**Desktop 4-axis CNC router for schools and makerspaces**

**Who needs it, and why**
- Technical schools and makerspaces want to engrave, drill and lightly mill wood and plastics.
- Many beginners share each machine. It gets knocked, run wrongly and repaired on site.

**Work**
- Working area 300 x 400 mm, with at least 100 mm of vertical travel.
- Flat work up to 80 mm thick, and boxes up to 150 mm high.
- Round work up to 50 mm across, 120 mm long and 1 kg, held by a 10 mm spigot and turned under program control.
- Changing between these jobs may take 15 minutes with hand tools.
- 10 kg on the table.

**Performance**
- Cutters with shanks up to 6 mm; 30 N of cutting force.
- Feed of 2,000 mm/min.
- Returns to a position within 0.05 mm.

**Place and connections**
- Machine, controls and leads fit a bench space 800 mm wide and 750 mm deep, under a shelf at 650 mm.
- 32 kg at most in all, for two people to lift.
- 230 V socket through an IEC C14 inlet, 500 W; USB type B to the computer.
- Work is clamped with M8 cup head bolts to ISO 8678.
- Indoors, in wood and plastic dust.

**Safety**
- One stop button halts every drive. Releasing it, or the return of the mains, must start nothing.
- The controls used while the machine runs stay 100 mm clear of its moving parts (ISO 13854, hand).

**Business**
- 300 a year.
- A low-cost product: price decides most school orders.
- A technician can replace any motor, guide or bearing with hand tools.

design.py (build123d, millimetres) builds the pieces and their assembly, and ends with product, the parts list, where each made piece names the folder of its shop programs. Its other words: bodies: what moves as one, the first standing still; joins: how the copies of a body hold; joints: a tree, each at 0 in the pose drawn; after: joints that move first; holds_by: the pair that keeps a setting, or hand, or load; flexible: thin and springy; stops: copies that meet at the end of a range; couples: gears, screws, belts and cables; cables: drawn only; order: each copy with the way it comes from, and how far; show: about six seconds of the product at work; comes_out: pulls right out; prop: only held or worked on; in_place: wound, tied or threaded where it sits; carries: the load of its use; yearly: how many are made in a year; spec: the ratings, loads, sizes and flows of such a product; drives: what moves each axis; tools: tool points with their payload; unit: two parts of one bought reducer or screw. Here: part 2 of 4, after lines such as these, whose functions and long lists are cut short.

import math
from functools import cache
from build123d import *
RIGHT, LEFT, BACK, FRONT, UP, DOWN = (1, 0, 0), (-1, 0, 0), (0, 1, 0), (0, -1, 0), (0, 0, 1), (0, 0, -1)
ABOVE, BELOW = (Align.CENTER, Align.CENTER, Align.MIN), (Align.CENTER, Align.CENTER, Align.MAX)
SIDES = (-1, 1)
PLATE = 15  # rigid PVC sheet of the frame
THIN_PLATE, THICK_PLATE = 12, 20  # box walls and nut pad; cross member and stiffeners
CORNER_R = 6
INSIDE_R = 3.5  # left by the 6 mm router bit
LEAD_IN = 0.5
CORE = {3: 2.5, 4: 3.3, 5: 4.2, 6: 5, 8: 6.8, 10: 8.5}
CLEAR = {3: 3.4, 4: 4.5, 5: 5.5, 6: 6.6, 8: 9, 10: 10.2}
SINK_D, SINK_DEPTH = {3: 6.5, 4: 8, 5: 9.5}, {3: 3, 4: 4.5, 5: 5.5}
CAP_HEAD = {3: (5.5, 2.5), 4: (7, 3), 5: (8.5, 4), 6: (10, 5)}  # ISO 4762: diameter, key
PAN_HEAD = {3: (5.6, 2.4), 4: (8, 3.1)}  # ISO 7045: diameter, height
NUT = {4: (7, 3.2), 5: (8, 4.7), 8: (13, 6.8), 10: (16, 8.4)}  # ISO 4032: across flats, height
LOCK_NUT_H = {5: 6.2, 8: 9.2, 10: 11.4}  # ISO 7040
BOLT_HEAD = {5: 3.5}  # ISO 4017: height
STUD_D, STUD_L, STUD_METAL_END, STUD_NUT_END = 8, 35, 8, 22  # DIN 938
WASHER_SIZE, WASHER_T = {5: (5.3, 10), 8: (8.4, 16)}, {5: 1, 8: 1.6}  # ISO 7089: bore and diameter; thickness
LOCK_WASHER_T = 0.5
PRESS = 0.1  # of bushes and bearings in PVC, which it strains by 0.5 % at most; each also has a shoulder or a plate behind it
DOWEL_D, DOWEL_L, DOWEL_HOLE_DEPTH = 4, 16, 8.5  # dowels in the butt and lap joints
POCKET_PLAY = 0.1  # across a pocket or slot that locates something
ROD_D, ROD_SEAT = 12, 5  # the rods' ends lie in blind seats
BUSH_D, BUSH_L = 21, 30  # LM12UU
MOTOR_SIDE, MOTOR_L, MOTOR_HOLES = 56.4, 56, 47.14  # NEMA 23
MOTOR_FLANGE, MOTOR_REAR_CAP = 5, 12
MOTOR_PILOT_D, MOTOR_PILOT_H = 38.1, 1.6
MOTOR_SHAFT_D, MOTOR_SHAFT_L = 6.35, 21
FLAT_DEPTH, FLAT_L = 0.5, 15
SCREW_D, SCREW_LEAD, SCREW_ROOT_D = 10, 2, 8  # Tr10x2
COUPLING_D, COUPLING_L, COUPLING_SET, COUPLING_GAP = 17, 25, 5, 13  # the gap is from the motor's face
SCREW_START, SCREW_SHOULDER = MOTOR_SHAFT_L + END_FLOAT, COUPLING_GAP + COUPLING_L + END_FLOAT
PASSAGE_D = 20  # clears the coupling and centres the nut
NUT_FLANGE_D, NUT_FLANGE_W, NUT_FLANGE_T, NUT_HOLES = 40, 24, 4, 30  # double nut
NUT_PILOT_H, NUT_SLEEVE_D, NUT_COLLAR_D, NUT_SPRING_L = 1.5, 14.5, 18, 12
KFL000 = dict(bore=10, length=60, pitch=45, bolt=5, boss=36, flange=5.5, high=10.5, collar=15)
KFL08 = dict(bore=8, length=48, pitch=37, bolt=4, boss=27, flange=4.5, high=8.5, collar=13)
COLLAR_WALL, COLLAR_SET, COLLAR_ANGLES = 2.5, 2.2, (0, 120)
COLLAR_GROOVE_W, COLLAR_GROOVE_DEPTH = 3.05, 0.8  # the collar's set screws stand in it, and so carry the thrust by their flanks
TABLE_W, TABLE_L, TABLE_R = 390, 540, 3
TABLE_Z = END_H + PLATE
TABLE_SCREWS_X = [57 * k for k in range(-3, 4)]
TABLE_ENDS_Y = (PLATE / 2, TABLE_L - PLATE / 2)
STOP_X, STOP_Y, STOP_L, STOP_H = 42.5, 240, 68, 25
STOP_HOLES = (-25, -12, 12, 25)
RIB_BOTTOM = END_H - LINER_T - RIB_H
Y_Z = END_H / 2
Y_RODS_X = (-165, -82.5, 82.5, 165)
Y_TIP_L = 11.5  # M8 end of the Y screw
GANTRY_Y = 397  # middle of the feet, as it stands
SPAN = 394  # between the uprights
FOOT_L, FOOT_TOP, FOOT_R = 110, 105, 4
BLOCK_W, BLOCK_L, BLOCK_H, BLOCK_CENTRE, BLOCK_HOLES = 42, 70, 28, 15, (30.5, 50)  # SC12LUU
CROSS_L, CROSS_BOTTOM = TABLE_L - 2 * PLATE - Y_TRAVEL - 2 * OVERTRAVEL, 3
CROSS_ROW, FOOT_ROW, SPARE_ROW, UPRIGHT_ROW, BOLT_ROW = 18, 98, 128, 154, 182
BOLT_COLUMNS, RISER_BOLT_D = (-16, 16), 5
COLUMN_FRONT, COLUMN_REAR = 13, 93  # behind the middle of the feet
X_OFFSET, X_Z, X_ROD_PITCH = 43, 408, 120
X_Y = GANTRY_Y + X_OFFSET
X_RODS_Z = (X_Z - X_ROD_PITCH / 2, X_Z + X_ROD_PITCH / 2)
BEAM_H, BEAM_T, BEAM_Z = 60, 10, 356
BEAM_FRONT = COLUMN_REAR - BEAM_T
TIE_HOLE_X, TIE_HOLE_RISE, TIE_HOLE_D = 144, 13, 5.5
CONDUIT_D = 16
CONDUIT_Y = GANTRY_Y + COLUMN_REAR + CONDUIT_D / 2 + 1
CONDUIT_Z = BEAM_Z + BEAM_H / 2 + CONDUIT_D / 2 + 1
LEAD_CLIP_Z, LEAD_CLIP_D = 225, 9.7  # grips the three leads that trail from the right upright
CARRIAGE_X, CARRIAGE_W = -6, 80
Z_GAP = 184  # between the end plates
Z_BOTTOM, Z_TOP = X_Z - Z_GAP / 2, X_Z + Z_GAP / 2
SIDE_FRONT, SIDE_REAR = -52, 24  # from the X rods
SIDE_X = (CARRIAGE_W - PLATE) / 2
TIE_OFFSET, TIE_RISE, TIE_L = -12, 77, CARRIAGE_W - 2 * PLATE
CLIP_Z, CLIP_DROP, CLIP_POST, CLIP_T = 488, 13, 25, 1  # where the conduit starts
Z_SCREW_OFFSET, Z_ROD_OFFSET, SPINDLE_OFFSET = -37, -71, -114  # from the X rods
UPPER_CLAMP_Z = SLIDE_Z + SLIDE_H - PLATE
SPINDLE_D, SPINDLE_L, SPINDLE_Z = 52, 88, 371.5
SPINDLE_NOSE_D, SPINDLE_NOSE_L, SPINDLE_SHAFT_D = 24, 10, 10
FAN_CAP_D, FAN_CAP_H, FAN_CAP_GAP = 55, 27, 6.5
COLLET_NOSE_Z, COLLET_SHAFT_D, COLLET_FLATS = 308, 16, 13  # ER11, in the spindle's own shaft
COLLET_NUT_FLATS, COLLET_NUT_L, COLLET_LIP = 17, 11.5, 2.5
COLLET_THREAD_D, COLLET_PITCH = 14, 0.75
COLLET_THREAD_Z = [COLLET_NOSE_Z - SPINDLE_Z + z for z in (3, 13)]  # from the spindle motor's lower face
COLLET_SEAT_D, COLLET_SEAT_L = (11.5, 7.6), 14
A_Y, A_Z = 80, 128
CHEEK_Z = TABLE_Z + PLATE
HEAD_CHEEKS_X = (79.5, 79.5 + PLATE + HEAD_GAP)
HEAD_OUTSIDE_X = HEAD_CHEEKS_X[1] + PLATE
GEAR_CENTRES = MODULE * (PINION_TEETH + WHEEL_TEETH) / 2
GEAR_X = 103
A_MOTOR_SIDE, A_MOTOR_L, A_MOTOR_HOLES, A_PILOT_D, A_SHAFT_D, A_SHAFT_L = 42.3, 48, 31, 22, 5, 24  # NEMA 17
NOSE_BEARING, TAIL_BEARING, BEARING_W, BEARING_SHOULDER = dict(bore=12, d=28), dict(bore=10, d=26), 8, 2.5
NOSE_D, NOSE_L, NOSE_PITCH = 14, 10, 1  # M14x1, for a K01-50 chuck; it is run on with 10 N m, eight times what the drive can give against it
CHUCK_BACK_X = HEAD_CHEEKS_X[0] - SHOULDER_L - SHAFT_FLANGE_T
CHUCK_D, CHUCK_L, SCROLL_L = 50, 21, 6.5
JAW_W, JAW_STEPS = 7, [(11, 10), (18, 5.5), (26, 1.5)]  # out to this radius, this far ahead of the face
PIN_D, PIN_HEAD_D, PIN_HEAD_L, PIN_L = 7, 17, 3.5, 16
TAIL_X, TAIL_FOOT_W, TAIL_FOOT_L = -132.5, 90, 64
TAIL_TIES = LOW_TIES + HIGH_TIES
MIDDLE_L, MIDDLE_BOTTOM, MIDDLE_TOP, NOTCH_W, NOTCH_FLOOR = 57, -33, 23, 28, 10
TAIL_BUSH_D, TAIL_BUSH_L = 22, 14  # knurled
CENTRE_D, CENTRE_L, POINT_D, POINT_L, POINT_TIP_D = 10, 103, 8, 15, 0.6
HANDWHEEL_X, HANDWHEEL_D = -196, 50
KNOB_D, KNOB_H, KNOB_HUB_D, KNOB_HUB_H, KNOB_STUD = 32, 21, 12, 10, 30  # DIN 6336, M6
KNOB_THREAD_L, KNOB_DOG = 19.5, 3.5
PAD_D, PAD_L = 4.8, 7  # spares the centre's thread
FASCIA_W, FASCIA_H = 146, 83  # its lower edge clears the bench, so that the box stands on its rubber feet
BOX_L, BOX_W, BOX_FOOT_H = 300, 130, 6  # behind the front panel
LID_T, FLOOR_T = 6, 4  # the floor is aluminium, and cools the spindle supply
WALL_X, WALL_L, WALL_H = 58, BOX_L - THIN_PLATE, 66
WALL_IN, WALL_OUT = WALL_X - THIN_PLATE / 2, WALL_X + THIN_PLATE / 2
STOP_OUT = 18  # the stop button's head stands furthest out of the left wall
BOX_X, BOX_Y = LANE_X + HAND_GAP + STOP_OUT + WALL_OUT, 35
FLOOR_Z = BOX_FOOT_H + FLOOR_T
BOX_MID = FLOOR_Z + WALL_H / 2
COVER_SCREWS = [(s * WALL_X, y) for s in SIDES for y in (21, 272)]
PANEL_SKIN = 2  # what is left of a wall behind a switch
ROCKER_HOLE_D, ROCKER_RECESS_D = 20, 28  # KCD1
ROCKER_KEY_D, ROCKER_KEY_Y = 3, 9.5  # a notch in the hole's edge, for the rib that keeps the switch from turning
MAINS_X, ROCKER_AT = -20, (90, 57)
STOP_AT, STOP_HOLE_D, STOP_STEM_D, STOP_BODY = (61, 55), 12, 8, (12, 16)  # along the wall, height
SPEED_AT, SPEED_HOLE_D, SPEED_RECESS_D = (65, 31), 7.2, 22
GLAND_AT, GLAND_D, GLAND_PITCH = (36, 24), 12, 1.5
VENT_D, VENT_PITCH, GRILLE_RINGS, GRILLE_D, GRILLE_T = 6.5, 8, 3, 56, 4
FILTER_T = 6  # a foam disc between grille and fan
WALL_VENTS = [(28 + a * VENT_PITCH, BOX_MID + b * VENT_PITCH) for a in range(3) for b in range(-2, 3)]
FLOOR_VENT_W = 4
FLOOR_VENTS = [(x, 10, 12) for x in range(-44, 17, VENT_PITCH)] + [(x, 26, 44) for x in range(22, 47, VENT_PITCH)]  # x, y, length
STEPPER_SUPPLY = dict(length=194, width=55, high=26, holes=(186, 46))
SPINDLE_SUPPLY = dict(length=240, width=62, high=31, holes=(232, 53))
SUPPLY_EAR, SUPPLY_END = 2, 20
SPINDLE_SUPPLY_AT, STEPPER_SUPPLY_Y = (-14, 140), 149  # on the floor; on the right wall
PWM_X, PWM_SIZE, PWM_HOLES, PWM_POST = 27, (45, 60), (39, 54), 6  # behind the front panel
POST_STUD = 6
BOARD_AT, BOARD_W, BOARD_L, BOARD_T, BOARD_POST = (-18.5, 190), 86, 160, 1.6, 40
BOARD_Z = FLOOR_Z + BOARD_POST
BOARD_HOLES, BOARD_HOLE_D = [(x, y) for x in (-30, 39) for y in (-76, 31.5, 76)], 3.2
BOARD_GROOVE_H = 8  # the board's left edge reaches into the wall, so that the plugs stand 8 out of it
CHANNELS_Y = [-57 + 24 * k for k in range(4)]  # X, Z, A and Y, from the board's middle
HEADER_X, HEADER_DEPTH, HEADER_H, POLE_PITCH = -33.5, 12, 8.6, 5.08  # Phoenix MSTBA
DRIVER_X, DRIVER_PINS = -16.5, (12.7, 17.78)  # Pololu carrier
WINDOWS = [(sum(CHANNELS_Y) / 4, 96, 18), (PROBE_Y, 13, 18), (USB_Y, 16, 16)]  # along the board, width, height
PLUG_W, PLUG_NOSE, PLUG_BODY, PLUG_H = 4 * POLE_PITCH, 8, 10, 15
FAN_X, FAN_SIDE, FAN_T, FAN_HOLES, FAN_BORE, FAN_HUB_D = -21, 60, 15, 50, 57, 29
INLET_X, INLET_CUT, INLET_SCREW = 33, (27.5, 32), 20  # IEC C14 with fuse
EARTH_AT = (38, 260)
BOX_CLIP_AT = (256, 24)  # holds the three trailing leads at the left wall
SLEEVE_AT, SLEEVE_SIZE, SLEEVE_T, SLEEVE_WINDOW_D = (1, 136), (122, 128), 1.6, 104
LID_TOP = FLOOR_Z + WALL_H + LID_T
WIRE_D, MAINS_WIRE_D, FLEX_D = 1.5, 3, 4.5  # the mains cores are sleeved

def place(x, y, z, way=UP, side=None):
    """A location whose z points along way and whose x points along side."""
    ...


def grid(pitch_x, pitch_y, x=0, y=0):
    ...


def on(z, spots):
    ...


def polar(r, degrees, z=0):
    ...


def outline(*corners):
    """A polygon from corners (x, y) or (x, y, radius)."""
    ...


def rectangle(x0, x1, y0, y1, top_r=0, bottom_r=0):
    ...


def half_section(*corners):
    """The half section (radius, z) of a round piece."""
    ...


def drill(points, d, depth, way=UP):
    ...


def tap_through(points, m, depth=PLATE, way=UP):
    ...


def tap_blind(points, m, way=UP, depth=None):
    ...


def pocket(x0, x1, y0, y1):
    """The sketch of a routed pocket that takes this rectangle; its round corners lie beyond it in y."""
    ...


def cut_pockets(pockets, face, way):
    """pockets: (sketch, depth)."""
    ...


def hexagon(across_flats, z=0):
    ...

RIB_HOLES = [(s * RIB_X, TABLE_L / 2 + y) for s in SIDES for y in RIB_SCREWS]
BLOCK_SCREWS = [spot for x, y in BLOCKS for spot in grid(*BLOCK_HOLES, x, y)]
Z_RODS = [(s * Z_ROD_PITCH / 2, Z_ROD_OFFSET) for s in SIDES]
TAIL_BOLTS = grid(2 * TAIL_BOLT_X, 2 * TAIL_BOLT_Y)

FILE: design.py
def make_lock_block():
    half, notch = MIDDLE_L / 2, NOTCH_W / 2
    with BuildPart() as block:
        extrude(outline((-half, MIDDLE_BOTTOM, FOOT_R), (half, MIDDLE_BOTTOM, FOOT_R), (half, MIDDLE_TOP, FOOT_R), (notch, MIDDLE_TOP), (notch, NOTCH_FLOOR, INSIDE_R),
                        (-notch, NOTCH_FLOOR, INSIDE_R), (-notch, MIDDLE_TOP), (-half, MIDDLE_TOP, FOOT_R)), PLATE)
        drill(on(PLATE, TAIL_TIES), CLEAR[5], PLATE)
        drill([(0, 0, PLATE)], CLEAR[10], PLATE)
        drill([(-half, 0, PLATE / 2)], CORE[6], half, LEFT)
        tap_through([(-half, 0, PLATE / 2)], 6, KNOB_THREAD_L, LEFT)
    return block.part


def make_centre_bush():
    with BuildPart() as bush:
        Cylinder((TAIL_BUSH_D + PRESS) / 2, TAIL_BUSH_L, align=ABOVE)
        chamfer(bush.edges().filter_by(GeomType.CIRCLE), LEAD_IN)
        tap_through([(0, 0, TAIL_BUSH_L)], CENTRE_D, TAIL_BUSH_L)
    return bush.part


def centre_profile():
    """(radius, z) from the handwheel's end to the 60 degree point."""
    cone = (POINT_D - POINT_TIP_D) / 2 / math.tan(math.radians(30))
    thread_end = CENTRE_L - POINT_L
    return [(POINT_D / 2, 0), (CENTRE_D / 2, 1), (CENTRE_D / 2, thread_end - 1), (POINT_D / 2, thread_end), (POINT_D / 2, CENTRE_L - cone), (POINT_TIP_D / 2, CENTRE_L)]


def make_centre():
    with BuildPart() as centre:
        revolve(half_section((0, 0), *centre_profile(), (0, CENTRE_L)), Axis.Z)
    return centre.part


def make_handwheel():
    with BuildPart() as wheel:
        Cylinder(HANDWHEEL_D / 2, PLATE, align=ABOVE)
        tap_through([(0, 0, PLATE)], CENTRE_D)
        tap_through([(HANDWHEEL_D / 2, 0, PLATE / 2)], 4, HANDWHEEL_D / 2, RIGHT)  # for its set screw
    return wheel.part


def make_lock_pad():
    with BuildPart() as pad:
        Cylinder(PAD_D / 2, PAD_L, align=ABOVE)
    return pad.part


# ================================================================ control box
# Floor and lid are drawn from the front panel's back, walls and panels with y the height above the bench.
PWM_POSTS = grid(*PWM_HOLES, PWM_X, BOX_MID)
BOARD_POSTS = [(BOARD_AT[0] + x, BOARD_AT[1] + y) for x, y in BOARD_HOLES]
SPINDLE_SUPPLY_SCREWS = grid(*SPINDLE_SUPPLY["holes"][::-1], *SPINDLE_SUPPLY_AT)
STEPPER_SUPPLY_SCREWS = grid(*STEPPER_SUPPLY["holes"], STEPPER_SUPPLY_Y, BOX_MID)
FAN_SCREWS = grid(FAN_HOLES, FAN_HOLES, FAN_X, BOX_MID)
MAINS_KEY, ROCKER_KEY = (MAINS_X, BOX_MID + ROCKER_KEY_Y), (ROCKER_AT[0], ROCKER_AT[1] - ROCKER_KEY_Y)
FLOOR_HOLES, FLOOR_THREADS = COVER_SCREWS + [EARTH_AT], BOARD_POSTS + SPINDLE_SUPPLY_SCREWS


def switch_seat(at, hole_d, recess_d, inner_face, inward):
    drill([(*at, inner_face)], hole_d, THIN_PLATE, inward)
    drill([(*at, inner_face)], recess_d, THIN_PLATE - PANEL_SKIN, inward)


def make_box_front(keyed=True):
    """The face at z = 0 looks inward."""
    with BuildPart() as panel:
        extrude(rectangle(-FASCIA_W / 2, FASCIA_W / 2, BOX_MID - FASCIA_H / 2, BOX_MID + FASCIA_H / 2, CORNER_R, CORNER_R), THIN_PLATE)
        drill([(s * WALL_X, BOX_MID, THIN_PLATE) for s in SIDES], CLEAR[5], THIN_PLATE)
        switch_seat((MAINS_X, BOX_MID), ROCKER_HOLE_D, ROCKER_RECESS_D, 0, DOWN)
        tap_blind(on(0, PWM_POSTS), 3, DOWN, POST_STUD + 1)
        if keyed:
            drill([(*MAINS_KEY, THIN_PLATE)], ROCKER_KEY_D, THIN_PLATE)
    return panel.part


def make_box_rear():
    """The face at z = THIN_PLATE looks inward; the grille stands off the fan's hub."""
    with BuildPart() as panel:
        extrude(rectangle(-WALL_OUT, WALL_OUT, FLOOR_Z, FLOOR_Z + WALL_H), THIN_PLATE)
        drill([(s * WALL_X, BOX_MID, THIN_PLATE) for s in SIDES], CLEAR[5], THIN_PLATE)
        with BuildSketch():
            with Locations((INLET_X, BOX_MID)):
                RectangleRounded(*INLET_CUT[::-1], INSIDE_R)
        extrude(amount=THIN_PLATE, mode=Mode.SUBTRACT)
        tap_through([(INLET_X, BOX_MID + s * INLET_SCREW, THIN_PLATE) for s in SIDES], 3, THIN_PLATE)
        tap_through(on(THIN_PLATE, FAN_SCREWS), 4, THIN_PLATE)
        drill([(FAN_X, BOX_MID, THIN_PLATE)], GRILLE_D, THIN_PLATE - GRILLE_T)
        with Locations((FAN_X, BOX_MID)):
            for ring in range(GRILLE_RINGS + 1):
                with PolarLocations(ring * VENT_PITCH, 6 * ring or 1):
                    Cylinder(VENT_D / 2, GRILLE_T, align=ABOVE, mode=Mode.SUBTRACT)
    return panel.part


def box_wall_blank():
    extrude(rectangle(0, WALL_L, FLOOR_Z, FLOOR_Z + WALL_H), THIN_PLATE)
    for x, way in ((0, LEFT), (WALL_L, RIGHT)):
        tap_blind([(x, BOX_MID, THIN_PLATE / 2)], 5, way)
    for z, way in ((FLOOR_Z, FRONT), (FLOOR_Z + WALL_H, BACK)):
        tap_blind([(y, z, THIN_PLATE / 2) for _, y in COVER_SCREWS[:2]], 4, way, 13.5)


def left_wall_pockets():
    """One keeps the stop button from turning, the other takes the board's edge."""
    (x, y), (long, high), deep = STOP_AT, STOP_BODY, THIN_PLATE - PANEL_SKIN
    button = pocket(x - long / 2 - POCKET_PLAY, x + long / 2 + POCKET_PLAY, y - high / 2, y + high / 2)
    with BuildSketch() as groove:
        with Locations((BOARD_AT[1], BOARD_Z + BOARD_T / 2)):
            RectangleRounded(BOARD_L + 2 * INSIDE_R, BOARD_GROOVE_H, INSIDE_R)
    return [(button, deep), (groove.sketch, deep)]


def make_box_left_wall(keyed=True):
    with BuildPart() as wall:
        box_wall_blank()
        cut_pockets(left_wall_pockets(), THIN_PLATE, UP)
        drill([(*STOP_AT, THIN_PLATE)], STOP_HOLE_D + 2 * POCKET_PLAY, THIN_PLATE)
        switch_seat(SPEED_AT, SPEED_HOLE_D, SPEED_RECESS_D, THIN_PLATE, UP)
        switch_seat(ROCKER_AT, ROCKER_HOLE_D, ROCKER_RECESS_D, THIN_PLATE, UP)
        tap_through([(*GLAND_AT, THIN_PLATE)], GLAND_D, THIN_PLATE)
        tap_through([(*BOX_CLIP_AT, THIN_PLATE)], 3, THIN_PLATE)
        with BuildSketch():
            for along, wide, high in WINDOWS:
                with Locations((BOARD_AT[1] + along, BOARD_Z + high / 2 - 0.5)):
                    RectangleRounded(wide, high, INSIDE_R)
        extrude(amount=THIN_PLATE, mode=Mode.SUBTRACT)
        if keyed:
            drill([(*ROCKER_KEY, THIN_PLATE)], ROCKER_KEY_D, THIN_PLATE)
    return wall.part


def make_box_right_wall():
    with BuildPart() as wall:
        box_wall_blank()
        tap_through(on(THIN_PLATE, STEPPER_SUPPLY_SCREWS), 3, THIN_PLATE)
        drill(on(THIN_PLATE, WALL_VENTS), VENT_D, THIN_PLATE)
    return wall.part


def make_box_lid():
    with BuildPart() as lid:
        extrude(rectangle(-BOX_W / 2, BOX_W / 2, 0, BOX_L), LID_T)
        drill(on(LID_T, COVER_SCREWS), CLEAR[4], LID_T)
    return lid.part


def make_box_floor():
    with BuildPart() as floor:
        with BuildSketch():
            add(rectangle(-BOX_W / 2, BOX_W / 2, 0, BOX_L, 2, 2))
            for x, y, length in FLOOR_VENTS:
                with Locations((x, y)):
                    SlotOverall(length, FLOOR_VENT_W, rotation=90, mode=Mode.SUBTRACT)
        extrude(amount=FLOOR_T)
        drill(on(FLOOR_T, FLOOR_HOLES), CLEAR[4], FLOOR_T)
        tap_through(on(FLOOR_T, FLOOR_THREADS), 3, FLOOR_T)
    return floor.part


def make_motion_board():
    with BuildPart() as board:
        extrude(rectangle(-BOARD_W / 2, BOARD_W / 2, -BOARD_L / 2, BOARD_L / 2), BOARD_T)
        drill(on(BOARD_T, BOARD_HOLES), BOARD_HOLE_D, BOARD_T)
    return board.part


# ================================================================ bought: fasteners
@cache
def make_cap_screw(m, length):  # ISO 4762
    head, key = CAP_HEAD[m]
    tip = min(0.12 * m, 0.6)
    with BuildPart() as screw:
        revolve(half_section((0, -length), (m / 2 - tip, -length), (m / 2, tip - length), (m / 2, 0), (head / 2, 0), (head / 2, 0.9 * m), (head / 2 - 0.08 * m, m), (0, m)), Axis.Z)
        extrude(hexagon(key, m), -0.55 * m, mode=Mode.SUBTRACT)
    return screw.part


@cache
def make_pan_screw(m, length):  # ISO 7045
    head, high = PAN_HEAD[m]
    tip = 0.12 * m
    with BuildPart() as screw:
        revolve(half_section((0, -length), (m / 2 - tip, -length), (m / 2, tip - length), (m / 2, 0), (head / 2, 0), (head / 2, high, 0.55 * high), (0, high)), Axis.Z)
        with Locations(Location((0, 0, high), 0), Location((0, 0, high), 90)):
            Box(m, m / 5, 0.6 * high, align=BELOW, mode=Mode.SUBTRACT)
    return screw.part


@cache
def make_set_screw(m, length):  # ISO 4026
    tip = 0.12 * m
    with BuildPart() as screw:
        revolve(half_section((0, -length), (m / 2 - tip, -length), (m / 2, tip - length), (m / 2, 0), (0, 0)), Axis.Z)
        extrude(hexagon(m / 2), -0.39 * length, mode=Mode.SUBTRACT)
    return screw.part


def hexagon_body(across_flats, high):
    """A hexagon with turned corners, standing on z = 0."""
    r, corner = across_flats / 2, 0.06 * across_flats
    revolve(half_section((0, 0), (r, 0), (1.2 * r, 1.3 * corner), (1.2 * r, high - 1.3 * corner), (r, high), (0, high)), Axis.Z)
    extrude(hexagon(across_flats), high, mode=Mode.INTERSECT)


@cache
def make_nut(m):  # ISO 4032
    flats, high = NUT[m]
    with BuildPart() as nut:
        hexagon_body(flats, high)
        drill([(0, 0, high)], m, high)
    return nut.part


@cache
def make_lock_nut(m):  # ISO 10511
    flats, high = NUT[m]
    with BuildPart() as nut:
        hexagon_body(flats, high)
        with Locations((0, 0, high)):
            Cone(0.47 * flats, 0.4 * flats, LOCK_NUT_H[m] - high, align=ABOVE)
        drill([(0, 0, LOCK_NUT_H[m])], m, LOCK_NUT_H[m])
    return nut.part


@cache
def make_washer(m):  # ISO 7089
    bore, d = WASHER_SIZE[m]
    with BuildPart() as washer:
        Cylinder(d / 2, WASHER_T[m], align=ABOVE)
        drill([(0, 0, WASHER_T[m])], bore, WASHER_T[m])
    return washer.part


@cache
def make_bolt(m, length):  # ISO 4017
    with BuildPart() as bolt:
        hexagon_body(NUT[m][0], BOLT_HEAD[m])
        revolve(half_section((0, -length), (m / 2 - 0.6, -length), (m / 2, 0.6 - length), (m / 2, 0), (0, 0)), Axis.Z)
    return bolt.part


def make_stud():  # DIN 938; it stands on its metal end
    with BuildPart() as stud:
        Cylinder(STUD_D / 2, STUD_METAL_END + STUD_L, align=ABOVE)
        chamfer(stud.edges().filter_by(GeomType.CIRCLE), 0.6)
    return stud.part


def make_lock_washer():  # DIN 6798 A, M4
    with BuildPart() as washer:
        Cylinder(4, LOCK_WASHER_T, align=ABOVE)
        with PolarLocations(4, 11):
            Box(2, 0.5, LOCK_WASHER_T, align=ABOVE, mode=Mode.SUBTRACT)
        drill([(0, 0, LOCK_WASHER_T)], 4.3, LOCK_WASHER_T)
    return washer.part


@cache
def make_dowel(d=DOWEL_D):  # ISO 2338
    with BuildPart() as dowel:
        Cylinder(d / 2, DOWEL_L, align=ABOVE)
        chamfer(dowel.edges().filter_by(GeomType.CIRCLE), d / 10)
    return dowel.part


@cache
def make_spacer(length):
    """Brass, 8 across flats, tapped M5 at both ends."""
    with BuildPart() as spacer:
        hexagon_body(8, length)
        drill([(0, 0, length)], 5, min(length / 2, 12))
        drill([(0, 0, 0)], 5, min(length / 2, 12), DOWN)
    return spacer.part


@cache
def make_post(length):
    """Brass, M3 stud below and M3 thread above."""
    with BuildPart() as post:
        hexagon_body(5.5, length)
        Cylinder(1.5, POST_STUD, align=BELOW)
        drill([(0, 0, length)], 3, 5)
    return post.part


# ================================================================ bought: drives and guides
def stepper_section(side, corner, holes=0):
    with BuildSketch() as section:
        Rectangle(side, side)
        chamfer(section.vertices(), corner)
        if holes:  # room for the screws' heads
            with GridLocations(holes + side / 4, holes + side / 4, 2, 2):
                RectangleRounded(side / 4 + 9.6, side / 4 + 9.6, 4.8, mode=Mode.SUBTRACT)
    return section.sketch


@cache
def make_stepper_case():
    """NEMA 23; the leads leave at -y."""
    with BuildPart() as case:
        extrude(stepper_section(MOTOR_SIDE, 2), -MOTOR_FLANGE)
        extrude(stepper_section(MOTOR_SIDE - 0.6, 2, MOTOR_HOLES), -MOTOR_L)
        extrude(Plane.XY.offset(-MOTOR_L) * stepper_section(MOTOR_SIDE, 2, MOTOR_HOLES), MOTOR_REAR_CAP)
        Cylinder(MOTOR_PILOT_D / 2, MOTOR_PILOT_H, align=ABOVE)
        drill(on(0, grid(MOTOR_HOLES, MOTOR_HOLES)), 5.2, MOTOR_FLANGE)
        drill([(0, 0, MOTOR_PILOT_H)], MOTOR_SHAFT_D + 0.1, MOTOR_L - 4)
        drill([(0, 0, -MOTOR_L)], 16, 1, DOWN)
    return case.part


@cache
def make_a_stepper_case():
    """NEMA 17; the leads leave at -y."""
    with BuildPart() as case:
        extrude(stepper_section(A_MOTOR_SIDE, 3), -8)
        extrude(stepper_section(A_MOTOR_SIDE - 0.6, 4.5), -A_MOTOR_L)
        extrude(Plane.XY.offset(-A_MOTOR_L) * stepper_section(A_MOTOR_SIDE, 3), 9)
        Cylinder(A_PILOT_D / 2, 2, align=ABOVE)
        drill(on(0, grid(A_MOTOR_HOLES, A_MOTOR_HOLES)), 3, 4.5)
        drill([(0, 0, 2)], A_SHAFT_D + 0.1, A_MOTOR_L - 4)
    return case.part


@cache
def make_stepper_rotor(d, out, inside):
    """The shaft, with its flat toward +x."""
    with BuildPart() as rotor:
        revolve(half_section((0, -inside), (d / 2, -inside), (d / 2, out - 0.4), (d / 2 - 0.4, out), (0, out)), Axis.Z)
        with Locations((d / 2 - FLAT_DEPTH, 0, out)):
            Box(d, d, FLAT_L, align=(Align.MIN, Align.CENTER, Align.MAX), mode=Mode.SUBTRACT)
    return rotor.part


def lead_screw(thread_end, far_end):
    """Drawn from its motor's face; the thread is shown as rings."""
    shoulder, stub, crest, root = SCREW_SHOULDER, MOTOR_SHAFT_D / 2, SCREW_D / 2, SCREW_ROOT_D / 2
    rings = [corner for k in range(int((thread_end - shoulder - 1) / SCREW_LEAD)) for z in [shoulder + 1 + k * SCREW_LEAD]
             for corner in ((crest, z), (root, z + 0.6), (crest, z + 1.2))]
    with BuildPart() as screw:
        revolve(half_section((0, SCREW_START), (stub - 0.4, SCREW_START), (stub, SCREW_START + 0.4), (stub, shoulder), (crest, shoulder), *rings, *far_end, (0, far_end[-1][1])), Axis.Z)
        with Locations((stub - FLAT_DEPTH, 0, shoulder)):
            Box(stub, SCREW_D, shoulder - SCREW_START, align=(Align.MIN, Align.CENTER, Align.MAX), mode=Mode.SUBTRACT)
    return screw.part


def collar_groove(bore, z):
    r, half = bore / 2, COLLAR_GROOVE_W / 2
    return [(r, z - half), (r - COLLAR_GROOVE_DEPTH, z - half), (r - COLLAR_GROOVE_DEPTH, z + half), (r, z + half)]


def make_x_screw():
    collar = SPAN + 2 * PLATE + KFL000["collar"]
    end = collar + 1.5
    return lead_screw(SPAN + PLATE + 5, [*collar_groove(SCREW_D, collar - COLLAR_SET), (SCREW_D / 2, end - 0.6), (SCREW_D / 2 - 0.6, end)])


def make_y_screw():
    collar = TABLE_L + KFL000["collar"]
    step = collar_groove(SCREW_D, collar - COLLAR_SET)[:3]  # the tip's nut is its other flank
    return lead_screw(TABLE_L - 10, [*step, (4, collar - 0.3), (4, collar + Y_TIP_L - 0.6), (3.4, collar + Y_TIP_L)])


def make_z_screw():
    end, journal = Z_GAP + PLATE - 1, KFL08["bore"] / 2
    shoulder = end + 1 - KFL08["collar"]
    return lead_screw(shoulder - 1, [(SCREW_D / 2, shoulder), (journal, shoulder), *collar_groove(2 * journal, shoulder + COLLAR_SET), (journal, end - 0.5), (journal - 0.5, end)])


def nut_keys(low, high):
    with Locations((0, 0, low)):
        Box(5, NUT_SLEEVE_D + 1, high - low, align=ABOVE, mode=Mode.SUBTRACT)


@cache
def make_flange_nut():
    """The fixed half of the double nut; its sleeve is slotted for the keys of the other half."""
    with BuildPart() as nut:
        Cylinder(NUT_FLANGE_D / 2, NUT_FLANGE_T, align=ABOVE)
        Box(NUT_FLANGE_D, NUT_FLANGE_W, NUT_FLANGE_T, align=ABOVE, mode=Mode.INTERSECT)
        Cylinder(PASSAGE_D / 2 - 0.03, NUT_PILOT_H, align=BELOW)
        Cylinder(NUT_SLEEVE_D / 2, NUT_FLANGE_T + 6, align=ABOVE)
        nut_keys(NUT_FLANGE_T + 2, NUT_FLANGE_T + 6)
        drill([(s * NUT_HOLES / 2, 0, NUT_FLANGE_T) for s in SIDES], CLEAR[4], NUT_FLANGE_T)
        drill([(0, 0, NUT_FLANGE_T + 6)], SCREW_D + 0.1, NUT_FLANGE_T + 6 + NUT_PILOT_H)
    return nut.part


@cache
def make_preload_nut():
    collar = NUT_FLANGE_T + NUT_SPRING_L
    with BuildPart() as nut:
        with Locations((0, 0, NUT_FLANGE_T + 3)):
            Cylinder(NUT_SLEEVE_D / 2, 4, align=ABOVE)
            Box(4.95, NUT_SLEEVE_D, 4, align=ABOVE, mode=Mode.INTERSECT)
        with Locations((0, 0, collar)):
            Cylinder(NUT_SLEEVE_D / 2, NUT_SPRING_L - 7, align=BELOW)
            Cylinder(NUT_COLLAR_D / 2, NUT_FLANGE_T, align=ABOVE)
        drill([(0, 0, collar + NUT_FLANGE_T)], SCREW_D + 0.1, collar)
    return nut.part


@cache
def make_nut_spring():
    with BuildPart() as spring:
        Cylinder(NUT_COLLAR_D / 2, NUT_SPRING_L, align=ABOVE)
        drill([(0, 0, NUT_SPRING_L)], NUT_SLEEVE_D + 0.5, NUT_SPRING_L)
    return spring.part


def make_bearing_housing(bore, length, pitch, bolt, boss, flange, high, collar):
    ear, lean = (length - pitch) / 2, math.asin((boss - length + pitch) / pitch)
    flank = [(boss / 2 * math.sin(lean), boss / 2 * math.cos(lean)), (pitch / 2 + ear * math.sin(lean), ear * math.cos(lean))]
    with BuildPart() as housing:
        with BuildSketch():
            Polygon(*[(a * x, b * y) for a, b, order in ((1, 1, -1), (-1, 1, 1), (-1, -1, -1), (1, -1, 1)) for x, y in flank[::order]], align=None)
            with GridLocations(pitch, 0, 2, 1):
                Circle(ear)
        extrude(amount=flange)
        revolve(half_section((0, 0), (boss / 2, 0), (boss / 2, flange), (boss / 2 - 0.5, flange), (boss / 2 - 1, high, 1.5), (0, high)), Axis.Z)
        drill([(s * pitch / 2, 0, flange) for s in SIDES], CLEAR[bolt], flange)
        drill([(0, 0, high)], 0.75 * boss, 0.8)
        drill([(0, 0, high)], 0.62 * boss + 0.1, high)
    return housing.part


def make_bearing_insert(bore, length, pitch, bolt, boss, flange, high, collar):
    """The turning ring with its seals and its collar."""
    ring = bore / 2 + COLLAR_WALL
    with BuildPart() as insert:
        revolve(half_section((bore / 2, 1), (0.31 * boss, 1), (0.31 * boss, high - 1.5), (ring, high - 1.5), (ring, collar), (bore / 2, collar)), Axis.Z)
        for angle in COLLAR_ANGLES:
            drill([polar(ring, angle, collar - COLLAR_SET)], 3, ring, polar(1, angle))
    return insert.part


@cache
def make_ball_bush():
    r, grooves = BUSH_D / 2, (3.5, BUSH_L - 4.8)
    flank = [corner for z in grooves for corner in ((r, z), (r - 0.5, z), (r - 0.5, z + 1.3), (r, z + 1.3))]
    with BuildPart() as bush:
        revolve(half_section((ROD_D / 2 + 0.02, 0), (r - 0.4, 0), (r, 0.4), *flank, (r, BUSH_L - 0.4), (r - 0.4, BUSH_L), (ROD_D / 2 + 0.02, BUSH_L)), Axis.Z)
    return bush.part


@cache
def make_bush_block():
    half, wing = BLOCK_W / 2, BLOCK_H - 4
    with BuildPart() as block:
        extrude(Plane.XZ * outline((-half, 0), (half, 0), (half, wing), (9.5, wing), (7.5, BLOCK_H), (-7.5, BLOCK_H), (-9.5, wing), (-half, wing)), BLOCK_L / 2, both=True)
        for s, way in zip(SIDES, (FRONT, BACK)):
            drill([(0, s * BLOCK_L / 2, BLOCK_CENTRE)], BUSH_D, 5, way)
        drill([(0, BLOCK_L / 2, BLOCK_CENTRE)], ROD_D + 0.04, BLOCK_L, BACK)
        drill(on(0, grid(*BLOCK_HOLES)), 5, 12, DOWN)
        drill(on(0, grid(*BLOCK_HOLES)), 4.3, BLOCK_H, DOWN)
    return block.part


def make_bearing_ring(bore, d, outer):
    inner_d, outer_d = (bore + 5.7, d) if outer else (bore, bore + 5.1)
    with BuildPart() as ring:
        Cylinder(outer_d / 2, BEARING_W, align=ABOVE)
        drill([(0, 0, BEARING_W)], inner_d, BEARING_W)
    return ring.part

# ================================================================ bought: spindle, chucks, knob
def make_spindle_motor():
    r, nose, shaft = SPINDLE_D / 2, SPINDLE_NOSE_D / 2, SPINDLE_SHAFT_D / 2 + 0.05
    seams = [corner for z in (3, SPINDLE_L - 4) for corner in ((r, z), (r - 0.4, z + 0.3), (r, z + 0.6))]
    with BuildPart() as motor:
        revolve(half_section((shaft, -SPINDLE_NOSE_L), (nose, -SPINDLE_NOSE_L, 1), (nose, 0), (r, 0, 1), *seams, (r, SPINDLE_L, 1), (nose, SPINDLE_L), (nose, SPINDLE_L + 4), (shaft, SPINDLE_L + 4)), Axis.Z)
        with Locations((-19, 0, SPINDLE_L), (19, 0, SPINDLE_L)):
            Box(7, 10, 3, align=ABOVE)  # brush holders
    return motor.part


def make_spindle_shaft():
    """In one piece with the collet's seat at its lower end."""
    (low, shoulder), neck, top = COLLET_THREAD_Z, -SPINDLE_NOSE_L - 0.5, SPINDLE_L + FAN_CAP_GAP + FAN_CAP_H - 6
    inside, outside, tip = SPINDLE_SHAFT_D / 2, COLLET_SHAFT_D / 2, COLLET_THREAD_D / 2
    with BuildPart() as shaft:
        revolve(half_section((0, low), (tip, low), (tip, shoulder), (outside, shoulder), (outside, neck), (inside, neck), (inside, top), (0, top)), Axis.Z)
        with Locations((0, 0, low)):
            Cone(COLLET_SEAT_D[0] / 2, COLLET_SEAT_D[1] / 2, COLLET_SEAT_L, align=ABOVE, mode=Mode.SUBTRACT)
        drill([(0, 0, low)], 7, 25, DOWN)  # for the cutter's shank
        with Locations(*[(s * (COLLET_FLATS + COLLET_SHAFT_D) / 2, 0, neck - 4) for s in SIDES]):
            Box(COLLET_SHAFT_D, COLLET_SHAFT_D, 8, align=BELOW, mode=Mode.SUBTRACT)  # flats for the spanner
    return shaft.part


def make_spindle_fan():
    r, hub = FAN_CAP_D / 2, SPINDLE_SHAFT_D / 2
    with BuildPart() as fan:
        revolve(half_section((r - 2, 0), (r, 0), (r, FAN_CAP_H, 3), (r - 5, FAN_CAP_H), (r - 5, FAN_CAP_H - 3), (r - 2, FAN_CAP_H - 4)), Axis.Z)
        Cylinder(2 * hub, FAN_CAP_H - 3, align=ABOVE)
        with PolarLocations(r / 2 + 3.5, 7):
            Box(r - 9, 1.5, FAN_CAP_H - 5, align=ABOVE)
        drill([(0, 0, 0)], 2 * hub, FAN_CAP_H - 6, DOWN)
    return fan.part


def make_collet_nut():
    """With its collet snapped in; the front face lies on z = 0."""
    with BuildPart() as nut:
        hexagon_body(COLLET_NUT_FLATS, COLLET_NUT_L)
        drill([(0, 0, COLLET_NUT_L)], COLLET_THREAD_D, COLLET_NUT_L - COLLET_LIP)
        with Locations((0, 0, COLLET_LIP)):
            Cone(COLLET_SEAT_D[0] / 2 - 0.1, COLLET_SEAT_D[1] / 2 - 0.1, COLLET_SEAT_L, align=ABOVE)
        drill([(0, 0, 0)], 6, COLLET_LIP + COLLET_SEAT_L, DOWN)
    return nut.part


def make_work_chuck():
    """Three stepped jaws; the back lies on z = 0 and the first jaw on the x axis."""
    r = CHUCK_D / 2
    steps = [corner for (inner, _), (outer, ahead) in zip([(PIN_D / 2, 0)] + JAW_STEPS, JAW_STEPS) for corner in ((inner, CHUCK_L + ahead), (outer, CHUCK_L + ahead))]
    with BuildPart() as chuck:
        revolve(half_section((0, 0), (r - 8, 0), (r - 8, SCROLL_L), (r, SCROLL_L), (r, CHUCK_L, 0.6), (0, CHUCK_L)), Axis.Z)
        drill([(0, 0, 0)], NOSE_D, NOSE_L + 1, DOWN)
        drill([(0, 0, CHUCK_L)], 10, CHUCK_L)
        with Locations((0, 0, CHUCK_L - 6)):
            with PolarLocations(r, 3):
                Box(8, JAW_W + 4, 3, mode=Mode.SUBTRACT)  # the jaws' guideways
        for angle in (0, 120, 240):
            jaw = half_section((JAW_STEPS[-1][0], CHUCK_L - 8), *steps[::-1], (PIN_D / 2, CHUCK_L - 8))
            extrude(jaw.rotate(Axis.Z, angle), JAW_W / 2, both=True)
    return chuck.part


def make_scroll_ring():
    r = CHUCK_D / 2 + 0.3
    with BuildPart() as ring:
        with BuildSketch():
            Polygon(*[((r - 0.5 * (k % 2)) * math.cos(k * math.pi / 60), (r - 0.5 * (k % 2)) * math.sin(k * math.pi / 60)) for k in range(120)], align=None)
            Circle(CHUCK_D / 2 - 8, mode=Mode.SUBTRACT)
        extrude(amount=SCROLL_L)
        for angle in (-33, 87, 207):
            drill([polar(r, angle, SCROLL_L / 2)], 3.2, 6, polar(1, angle))  # for the tommy bar
    return ring.part


def make_chuck_plug():
    with BuildPart() as pin:
        revolve(half_section((0, 0), (PIN_HEAD_D / 2, 0, 0.8), (PIN_HEAD_D / 2, PIN_HEAD_L), (PIN_D / 2, PIN_HEAD_L), (PIN_D / 2, PIN_HEAD_L + PIN_L), (0, PIN_HEAD_L + PIN_L)), Axis.Z)
    return pin.part


def make_star_knob():
    with BuildPart() as knob:
        with BuildSketch(Plane.XY.offset(KNOB_HUB_H)) as star:
            Circle(KNOB_D / 2)
            with PolarLocations(0.6 * KNOB_D, 7):
                Circle(0.16 * KNOB_D, mode=Mode.SUBTRACT)
            fillet(star.vertices(), 0.08 * KNOB_D)
        extrude(amount=KNOB_H - KNOB_HUB_H)
        fillet(knob.faces().sort_by(Axis.Z)[-1].edges(), 1.5)
        Cylinder(KNOB_HUB_D / 2, KNOB_HUB_H, align=ABOVE)
        revolve(half_section((0, -KNOB_STUD), (2.3, -KNOB_STUD), (2.3, KNOB_DOG - 0.5 - KNOB_STUD), (3, KNOB_DOG - KNOB_STUD), (3, 0), (0, 0)), Axis.Z)
    return knob.part


# ================================================================ bought: electrics
def make_supply(length, width, high, holes):
    """A slim supply along x: mains terminals at +x, output at -x."""
    with BuildPart() as supply:
        Box(length, width, SUPPLY_EAR, align=ABOVE)
        Box(length - 2 * SUPPLY_END, width, high, align=ABOVE)
        with GridLocations(length - SUPPLY_END - 6, 0, 2, 1):
            Box(SUPPLY_END - 6, 28, 14, align=ABOVE)
        drill([(s * (length / 2 - 12), y, 14) for s in SIDES for y in (-9, 0, 9)], 6, 3)
        drill(on(SUPPLY_EAR, grid(*holes)), CLEAR[3], SUPPLY_EAR)
    return supply.part


def make_speed_controller():
    wide, long = PWM_SIZE
    with BuildPart() as controller:
        Box(wide, long, BOARD_T, align=ABOVE)
        with Locations((wide / 2 - 6, 0, 0)):
            Box(11, 44, 32, align=ABOVE)
            with Locations((3, 0, BOARD_T)), GridLocations(0, 5, 1, 8):
                Box(8, 3, 32, align=ABOVE, mode=Mode.SUBTRACT)
        with Locations((5 - wide / 2, 0, 0)):
            Box(10, 38, 14, align=ABOVE)  # supply and motor terminals
        with GridLocations(0, 11, 1, 3):
            Cylinder(4, 18, align=ABOVE)
        drill(on(BOARD_T, grid(*PWM_HOLES)), BOARD_HOLE_D, BOARD_T)
    return controller.part


@cache
def make_driver():
    """A chopper driver on its two pin rows, with a heat sink."""
    with BuildPart() as driver:
        with GridLocations(DRIVER_PINS[0], 0, 2, 1):
            Box(2.5, 20.3, 3, align=ABOVE)
        with Locations((0, 0, 3)):
            Box(15.2, 20.3, BOARD_T, align=ABOVE)
            Box(9, 14, 15, align=ABOVE)
        with Locations((0, 0, 8)), GridLocations(0, 3, 1, 4):
            Box(9, 1.8, 10, align=ABOVE, mode=Mode.SUBTRACT)
    return driver.part


POLES = [POLE_PITCH * (k - 1.5) for k in range(4)]


def plug_nose(mode=Mode.ADD):
    with Locations((0, HEADER_H / 2, 0)):
        Box(PLUG_W, HEADER_H - 2, PLUG_NOSE, align=ABOVE, mode=mode)


@cache
def make_lead_plug():
    """Its nose points to +z, its clamp screws to +y."""
    with BuildPart() as plug:
        Box(PLUG_W, PLUG_H, PLUG_BODY, align=(Align.CENTER, Align.MIN, Align.MAX))
        with Locations((0, PLUG_H, -PLUG_BODY)):
            Box(PLUG_W, 5, 1.5, align=(Align.CENTER, Align.MAX, Align.MIN), mode=Mode.SUBTRACT)  # the step over its wire entries
        plug_nose()
        with Locations((0, HEADER_H - 1, 0)), GridLocations(POLE_PITCH, 0, 3, 1):
            Box(1, 3, PLUG_NOSE, align=ABOVE, mode=Mode.SUBTRACT)  # between its poles
        drill([(x, PLUG_H, -PLUG_BODY / 2) for x in POLES], 3.6, 3, BACK)
        drill([(x, HEADER_H / 2, -PLUG_BODY) for x in POLES], 3, 4, DOWN)
    return plug.part


@cache
def make_lead_socket(depth):
    with BuildPart() as socket:
        Box(PLUG_W + 2, HEADER_H, depth, align=(Align.CENTER, Align.MIN, Align.MIN))
        plug_nose(Mode.SUBTRACT)
    return socket.part


def make_spindle_plug():
    """Plug and socket, mated, along x."""
    with BuildPart() as plug:
        Box(18, 9, 9)
        with Locations((2, 0, 5.5)):
            Box(10, 4, 2)  # its latch
        with Locations((2, -4.5, 0)), GridLocations(4, 0, 3, 1):
            Box(1, 1.6, 9)  # ribs for the fingers
    return plug.part


@cache
def make_rocker_switch(hole=ROCKER_HOLE_D):
    r, depth = hole / 2 - 0.1, 14
    with BuildPart() as body:
        revolve(half_section((0, -depth), (r, -depth), (r, 0), (r + 1.6, 0), (r + 1.6, 2, 1.2), (0, 2)), Axis.Z)
        for s in SIDES:  # sprung wings
            extrude(half_section((s * (r - 1), -PANEL_SKIN), (s * (r + 0.6), -PANEL_SKIN), (s * (r - 0.3), 1 - depth), (s * (r - 1), 1 - depth)), 1.5, both=True)
        with Locations((0, ROCKER_KEY_Y, 0)):
            Cylinder(ROCKER_KEY_D / 2 - 0.1, depth, align=BELOW)  # its rib
        Sphere(0.41 * hole + 0.1, mode=Mode.SUBTRACT)
        with Locations((0, 0, -depth)), GridLocations(0, hole / 4, 1, 3):
            Box(4.8, 0.8, 8, align=BELOW)
    return body.part


@cache
def make_rocker(hole=ROCKER_HOLE_D):
    r = 0.41 * hole
    with BuildPart() as rocker:
        Sphere(r)
        with Locations(Location((0, 0, 3), (10, 0, 0))):
            Box(3 * r, 3 * r, r, align=ABOVE, mode=Mode.SUBTRACT)
    return rocker.part


def make_stop_switch():
    """It goes in from behind the wall; its nut and then its head go on in front."""
    with BuildPart() as body:
        with Locations((0, 0, -PANEL_SKIN)):
            Box(*STOP_BODY, 20, align=BELOW)
            Cylinder(STOP_HOLE_D / 2, PANEL_SKIN + 4, align=ABOVE)
        drill([(0, 0, 4)], STOP_STEM_D + 0.1, 12)
        with Locations((0, 0, -22)), GridLocations(0, 6, 1, 2):
            Box(4.8, 0.8, 6, align=BELOW)
    return body.part


def make_stop_stem():
    with BuildPart() as stem:
        revolve(half_section((0, -4), (STOP_STEM_D / 2, -4), (STOP_STEM_D / 2, 14), (0, 14)), Axis.Z)
    return stem.part


def make_stop_head():
    with BuildPart() as head:
        revolve(half_section((0, 14), (STOP_STEM_D / 2, 14), (STOP_STEM_D / 2, 7.5), (6.5, 7.5), (6.5, 12), (8, 12), (8, STOP_OUT, 2), (0, STOP_OUT)), Axis.Z)
    return head.part


def make_panel_nut(d, across_flats):
    with BuildPart() as nut:
        hexagon_body(across_flats, 2)
        drill([(0, 0, 2)], d, 2)
    return nut.part


def make_speed_pot():
    with BuildPart() as pot:
        revolve(half_section((0, -11), (8, -11), (8, -PANEL_SKIN), (3.5, -PANEL_SKIN), (3.5, 4), (2.55, 4), (2.55, -5), (6.1, -5), (6.1, -7), (0, -7)), Axis.Z)
    return pot.part


def make_pot_shaft():
    """With the wiper's disc."""
    with BuildPart() as shaft:
        revolve(half_section((0, -6.95), (6, -6.95), (6, -5.05), (2.5, -5.05), (2.5, 13), (0, 13)), Axis.Z)
    return shaft.part


def make_speed_knob():
    with BuildPart() as knob:
        revolve(half_section((0, 13), (2.5, 13), (2.5, 4.5), (7.5, 4.5), (7, 16, 1), (0, 16)), Axis.Z)
    return knob.part


def make_gland():
    with BuildPart() as gland:
        hexagon_body(15, 5)
        revolve(half_section((0, -8), (GLAND_D / 2, -8), (GLAND_D / 2, 6), (7.5, 6), (7.5, 16, 4), (0, 16)), Axis.Z)
        drill([(0, 0, 16)], FLEX_D, 24)
    return gland.part


def make_mains_inlet():
    wide, high = INLET_CUT
    with BuildPart() as inlet:
        extrude(outline((-25, -5, 3), (-15, -18, 3), (15, -18, 3), (25, -5, 3), (25, 5, 3), (15, 18, 3), (-15, 18, 3), (-25, 5, 3)), 3)
        extrude(rectangle(0.2 - wide / 2, wide / 2 - 0.2, 0.2 - high / 2, high / 2 - 0.2, INSIDE_R, INSIDE_R), -24)
        extrude(Plane.XY.offset(3) * outline((-12.3, -3.3), (12.3, -3.3), (12.3, 8.3), (7.3, 13.3), (-7.3, 13.3), (-12.3, 8.3)), -16.5, mode=Mode.SUBTRACT)
        extrude(Plane.XY.offset(3) * rectangle(-12, 12, -14, -6), -1, mode=Mode.SUBTRACT)  # fuse drawer
        with Locations((-7, 3, 1), (7, 3, 1), (0, 7, 1)):
            Box(1.5, 4, 33, align=BELOW)
        drill([(s * INLET_SCREW, 0, 3) for s in SIDES], CLEAR[3], 3)
    return inlet.part


def make_fan_frame():
    """It draws at z = 0, and blows out past its struts."""
    with BuildPart() as frame:
        extrude(rectangle(-FAN_SIDE / 2, FAN_SIDE / 2, -FAN_SIDE / 2, FAN_SIDE / 2, 4, 4), FAN_T)
        drill([(0, 0, FAN_T)], FAN_BORE, FAN_T)
        drill(on(FAN_T, grid(FAN_HOLES, FAN_HOLES)), 4.3, FAN_T)
        with Locations((0, 0, FAN_T)):
            Cylinder(FAN_HUB_D / 2, 2, align=BELOW)
            Cylinder(4, 10, align=BELOW)
            with PolarLocations((FAN_HUB_D + FAN_BORE) / 4, 3, 90):
                Box((FAN_BORE - FAN_HUB_D) / 2 + 1, 3, 2, align=BELOW)
    return frame.part


def make_fan_rotor():
    high = FAN_T - 3.5
    with BuildPart() as rotor:
        with Locations((0, 0, 1)):
            Cylinder(FAN_HUB_D / 2, high, align=ABOVE)
        with Locations((0, 0, 1 + high / 2)), PolarLocations(FAN_HUB_D / 2 + 5.5, 7):
            Box(14, 13, 0.9, rotation=(40, 0, 0))
        drill([(0, 0, 1 + high)], 8.1, 7.55)
    return rotor.part


def make_fan_filter():
    with BuildPart() as disc:
        Cylinder(GRILLE_D / 2, FILTER_T, align=ABOVE)
    return disc.part


@cache
def make_box_foot():
    with BuildPart() as foot:
        Cone(5, 6, BOX_FOOT_H, align=BELOW)
    return foot.part


def make_clip(d):
    """A P-clip: its foot lies on z = 0, and what it holds runs along x."""
    r = d / 2 + CLIP_T
    with BuildPart() as clip:
        with BuildSketch(Plane.YZ):
            with Locations((CLIP_DROP, r)):
                Circle(r)
                Circle(r - CLIP_T, mode=Mode.SUBTRACT)
            add(rectangle(-5, CLIP_DROP, 0, CLIP_T))
        extrude(amount=5, both=True)
        drill([(0, 0, CLIP_T)], CLEAR[3], CLIP_T)
    return clip.part


def make_cable_tie():
    """Through the beam's hole and round the conduit; x runs to the rear from the beam's face, y up from the hole."""
    top, r = BEAM_H / 2 - TIE_HOLE_RISE, CONDUIT_D / 2
    cx, cy = CONDUIT_Y - GANTRY_Y - BEAM_FRONT, CONDUIT_Z - BEAM_Z - TIE_HOLE_RISE
    loop = lambda t: outline((-t, 1.5 - t), (BEAM_T + t, 1.5 - t), (cx + r + t, cy - r), (cx + r + t, cy + r + t, r + t), (cx - r - t, cy + r + t, 2), (-t, top + t))
    with BuildPart() as tie:
        extrude(loop(1) - loop(0), 1.25, both=True)
        with Locations((-2.5, top + 3, 0)):
            Box(4.5, 4.5, 4.5)
            with Locations(Location((-1, 0, 0), (30, 0, 0))):
                Box(1, 24, 2.5, align=(Align.CENTER, Align.MAX, Align.CENTER))  # its tail
    return tie.part


@cache
def make_hank_tie():
    with BuildPart() as tie:
        Cylinder(6, 2.5)
        Cylinder(5, 2.5, mode=Mode.SUBTRACT)
        with Locations((7.5, 0, 0)):
            Box(4, 4.5, 4.5)
    return tie.part


def make_disc_sleeve():
    with BuildPart() as sleeve:
        Box(*SLEEVE_SIZE, SLEEVE_T, align=ABOVE)
        with BuildSketch(Plane.XY.offset(SLEEVE_T)):  # the seam round its window
            Circle(SLEEVE_WINDOW_D / 2)
            Circle(SLEEVE_WINDOW_D / 2 - 1, mode=Mode.SUBTRACT)
        extrude(amount=-0.4, mode=Mode.SUBTRACT)
    return sleeve.part


def make_usb_plug(shell_w, shell_h):
    """Lies on z = 0 and points to +x."""
    wide, high = shell_w + 4, shell_h + 4
    with BuildPart() as plug:
        extrude(outline((-30, -3.5), (-22, -wide / 2, 2), (0, -wide / 2), (0, wide / 2), (-22, wide / 2, 2), (-30, 3.5)), high)
        with Locations((6, 0, high / 2)):
            Box(12, shell_w, shell_h)
    return plug.part


@cache
def make_ferrite():
    """A clip-on shell of two halves, with a band near each end and two catches."""
    r = 7.5
    bands = [corner for z in (-10, 8) for corner in ((r - 0.6, z), (r, z), (r, z + 2), (r - 0.6, z + 2))]
    with BuildPart() as ferrite:
        revolve(half_section((2, -16), (4, -16), (4, -13), (r - 0.6, -13, 2), *bands, (r - 0.6, 13, 2), (4, 13), (4, 16), (2, 16)), Axis.Z)
        with PolarLocations(r, 2):
            Box(3, 0.5, 26, mode=Mode.SUBTRACT)  # the seam
        with Locations((r - 1, 0, -4), (r - 1, 0, 4)):
            Box(2, 5, 3)
    return ferrite.part


# ================================================================ places
def upright_at(x, y, z=0):
    """A plate that stands across x, its drawing's x toward the rear."""
    return place(x, y, z, RIGHT, BACK)


def in_box(x, y, z, way=UP, side=None):
    return place(BOX_X + x, BOX_Y + THIN_PLATE + y, z, way, side)


def in_wall(at):
    return in_box(-WALL_OUT, *at, LEFT, BACK)


def set_screw_at(frame, tip_r, z, length):
    """A set screw on a frame's x axis, whose tip bears at that radius."""
    return frame * place(tip_r + length, 0, z, RIGHT)


def dowel_at(x, y, z, way):
    """A dowel across a joint face, pushed in against way."""
    return place(x, y, z, way) * Pos(0, 0, -DOWEL_L / 2)


OUTWARD = tuple(zip(SIDES, (LEFT, RIGHT)))
SUNK = SINK_DEPTH[5]
Z_SCREW_Y, Z_ROD_Y, SPINDLE_Y = X_Y + Z_SCREW_OFFSET, X_Y + Z_ROD_OFFSET, X_Y + SPINDLE_OFFSET
BEAM_Y = GANTRY_Y + BEAM_FRONT
SLEEVE_TOP = LID_TOP + SLEEVE_T

# The Y, X and Z drives, each from its motor's face, with the set screws along x
DRIVES = {"Y": place(0, TABLE_L, Y_Z, FRONT, UP), "X": place(SPAN / 2 + PLATE, X_Y, X_Z, LEFT, FRONT), "Z": place(CARRIAGE_X, Z_SCREW_Y, Z_TOP + PLATE, DOWN, FRONT)}
MOTORS = [drive * Rot(0, 0, turn) for drive, turn in zip(DRIVES.values(), (0, 0, 270))]
COUPLINGS = [drive * Pos(0, 0, COUPLING_GAP) for drive in DRIVES.values()]
LEAD_NUTS = [place(0, GANTRY_Y - PLATE / 2, Y_Z, FRONT, RIGHT), place(CARRIAGE_X - TIE_L / 2, X_Y, X_Z, RIGHT, UP), place(CARRIAGE_X, Z_SCREW_Y, UPPER_CLAMP_Z - THIN_PLATE, DOWN, RIGHT)]
END_BEARINGS = [place(0, 0, Y_Z, FRONT, RIGHT), place(-SPAN / 2 - PLATE, X_Y, X_Z, LEFT, UP)]
Z_BEARING = place(CARRIAGE_X, Z_SCREW_Y, Z_BOTTOM, UP, RIGHT)
INSERTS, Z_INSERT = [bearing * Rot(0, 0, 20) for bearing in END_BEARINGS], Z_BEARING * Rot(0, 0, -90)
BEAM_BRACKETS = [place(s * SPAN / 2, BEAM_Y, BEAM_Z, FRONT, (-s, 0, 0)) for s in SIDES]
SPINDLE = place(CARRIAGE_X, SPINDLE_Y, SPINDLE_Z)
COLLET = place(CARRIAGE_X, SPINDLE_Y, COLLET_NOSE_Z)
CLIP = place(CARRIAGE_X + SIDE_X, X_Y + SIDE_REAR + CLIP_POST, CLIP_Z - CLIP_DROP, BACK, LEFT)
LEAD_CLIP = place((SPAN + PLATE) / 2, GANTRY_Y + COLUMN_REAR, LEAD_CLIP_Z, BACK, UP)
RISER_HEADS = [place(s * (SPAN / 2 + 2 * PLATE), GANTRY_Y + y, BOLT_ROW, way) for s, way in OUTWARD for y in BOLT_COLUMNS]
RISER_NUTS = [place(s * SPAN / 2, GANTRY_Y + y, BOLT_ROW, (-s, 0, 0)) for s in SIDES for y in BOLT_COLUMNS]
TAIL_NUTS = [place(TAIL_X + x, A_Y + y, CHEEK_Z, UP, BACK) for x, y in TAIL_BOLTS]
HANDWHEEL = upright_at(HANDWHEEL_X, A_Y, A_Z)
A_MOTOR = place(HEAD_OUTSIDE_X, A_Y - GEAR_CENTRES, A_Z, LEFT, FRONT)
WHEEL, PINION = place(GEAR_X, A_Y, A_Z, RIGHT, FRONT), place(GEAR_X, A_Y - GEAR_CENTRES, A_Z, RIGHT, FRONT)
WORK_CHUCK = place(CHUCK_BACK_X, A_Y, A_Z, LEFT, UP)
A_BEARINGS = [upright_at(x, A_Y, A_Z) for x in (HEAD_CHEEKS_X[0], HEAD_OUTSIDE_X - BEARING_W)]
KNOB_Y = A_Y - CENTRE_D / 2 - PAD_L - KNOB_STUD
SPINDLE_SUPPLY_PLACE = in_box(*SPINDLE_SUPPLY_AT, FLOOR_Z, UP, BACK)
STEPPER_SUPPLY_PLACE = in_box(WALL_IN, STEPPER_SUPPLY_Y, BOX_MID, LEFT, BACK)
PWM = in_box(PWM_X, PWM_POST, BOX_MID, BACK, RIGHT)
BOX_CLIP = in_box(-WALL_OUT, *BOX_CLIP_AT, LEFT, FRONT)
BOARD = in_box(*BOARD_AT, BOARD_Z)
HEADERS = [BOARD * place(HEADER_X - HEADER_DEPTH + 2, y, BOARD_T, RIGHT, BACK) for y in CHANNELS_Y]
INLET, FAN = in_box(INLET_X, BOX_L, BOX_MID, BACK, UP), in_box(FAN_X, WALL_L, BOX_MID, FRONT, RIGHT)
MAINS_SWITCH = in_box(MAINS_X, -THIN_PLATE, BOX_MID, FRONT, RIGHT)
# The plugs of the X, Z and A leads, where they hang, and the spindle's
HANGING_PLUGS = [place(292, 492, 270, (0.2, 0.8, -0.55), (1, -0.25, 0)), place(199, 512, 271, (0, 0.8, -0.6), RIGHT), Location((185, -26, 0), -30) * place(0, 0, 0, BACK, LEFT)]
HANK_TIES = [place(241, CONDUIT_Y, 303), place(198, -14, 54, RIGHT), place(235, CONDUIT_Y - 1, 329)]
SPINDLE_PLUG = Location((78, 340, 482), (0, 15, 0))
USB_B, USB_A = in_box(15, 140, SLEEVE_TOP, UP, RIGHT), in_box(2, 191, SLEEVE_TOP, UP, RIGHT) * Rot(0, 0, 105)
FERRITES = [in_box(51, 198, 101, (0.6, -0.8, 0)), in_box(9, 139, 106, (-0.25, 0.95, -0.1))]

# Socket cap screws: name, thread, length, places
CAP_SCREWS = {
    "Table screw": (5, 25, [place(x, y, TABLE_Z) for y in TABLE_ENDS_Y for x in TABLE_SCREWS_X]),
    "Stiffener screw": (4, 40, [place(x, y, RIB_BOTTOM + SINK_DEPTH[4], DOWN) for x, y in RIB_HOLES]),
    "Work stop screw": (5, 30, [place(STOP_X, STOP_Y + y, TABLE_Z + STOP_H - SUNK) for y in STOP_HOLES]),
    "Y rod screw": (5, 20, [place(x, y, Y_Z, way) for y, way in ((0, FRONT), (TABLE_L, BACK)) for x in Y_RODS_X]),
    "X rod screw": (5, 20, [place(s * (SPAN / 2 + PLATE), X_Y, z, way) for s, way in OUTWARD for z in X_RODS_Z]),
    "Z rod screw": (5, 16, [place(CARRIAGE_X + x, X_Y + y, z, way) for z, way in ((Z_BOTTOM - PLATE + SUNK, DOWN), (Z_TOP + PLATE - SUNK, UP)) for x, y in Z_RODS]),
    "Motor screw": (5, 16, [motor * place(x, y, -MOTOR_FLANGE, DOWN) for motor in MOTORS for x, y in grid(MOTOR_HOLES, MOTOR_HOLES)]),
    "End bearing screw": (5, 16, [bearing * place(s * KFL000["pitch"] / 2, 0, KFL000["flange"]) for bearing in END_BEARINGS for s in SIDES]),
    "Z bearing screw": (4, 16, [Z_BEARING * place(s * KFL08["pitch"] / 2, 0, KFL08["flange"]) for s in SIDES]),
    "Nut screw": (4, 12, [nut * place(s * NUT_HOLES / 2, 0, NUT_FLANGE_T) for nut in LEAD_NUTS[:2] for s in SIDES]),
    "Z nut screw": (4, 25, [LEAD_NUTS[2] * place(s * NUT_HOLES / 2, 0, NUT_FLANGE_T) for s in SIDES]),
    "Block screw": (5, 16, [place(x, GANTRY_Y + y, CROSS_BOTTOM + SUNK, DOWN) for x, y in BLOCK_SCREWS]),
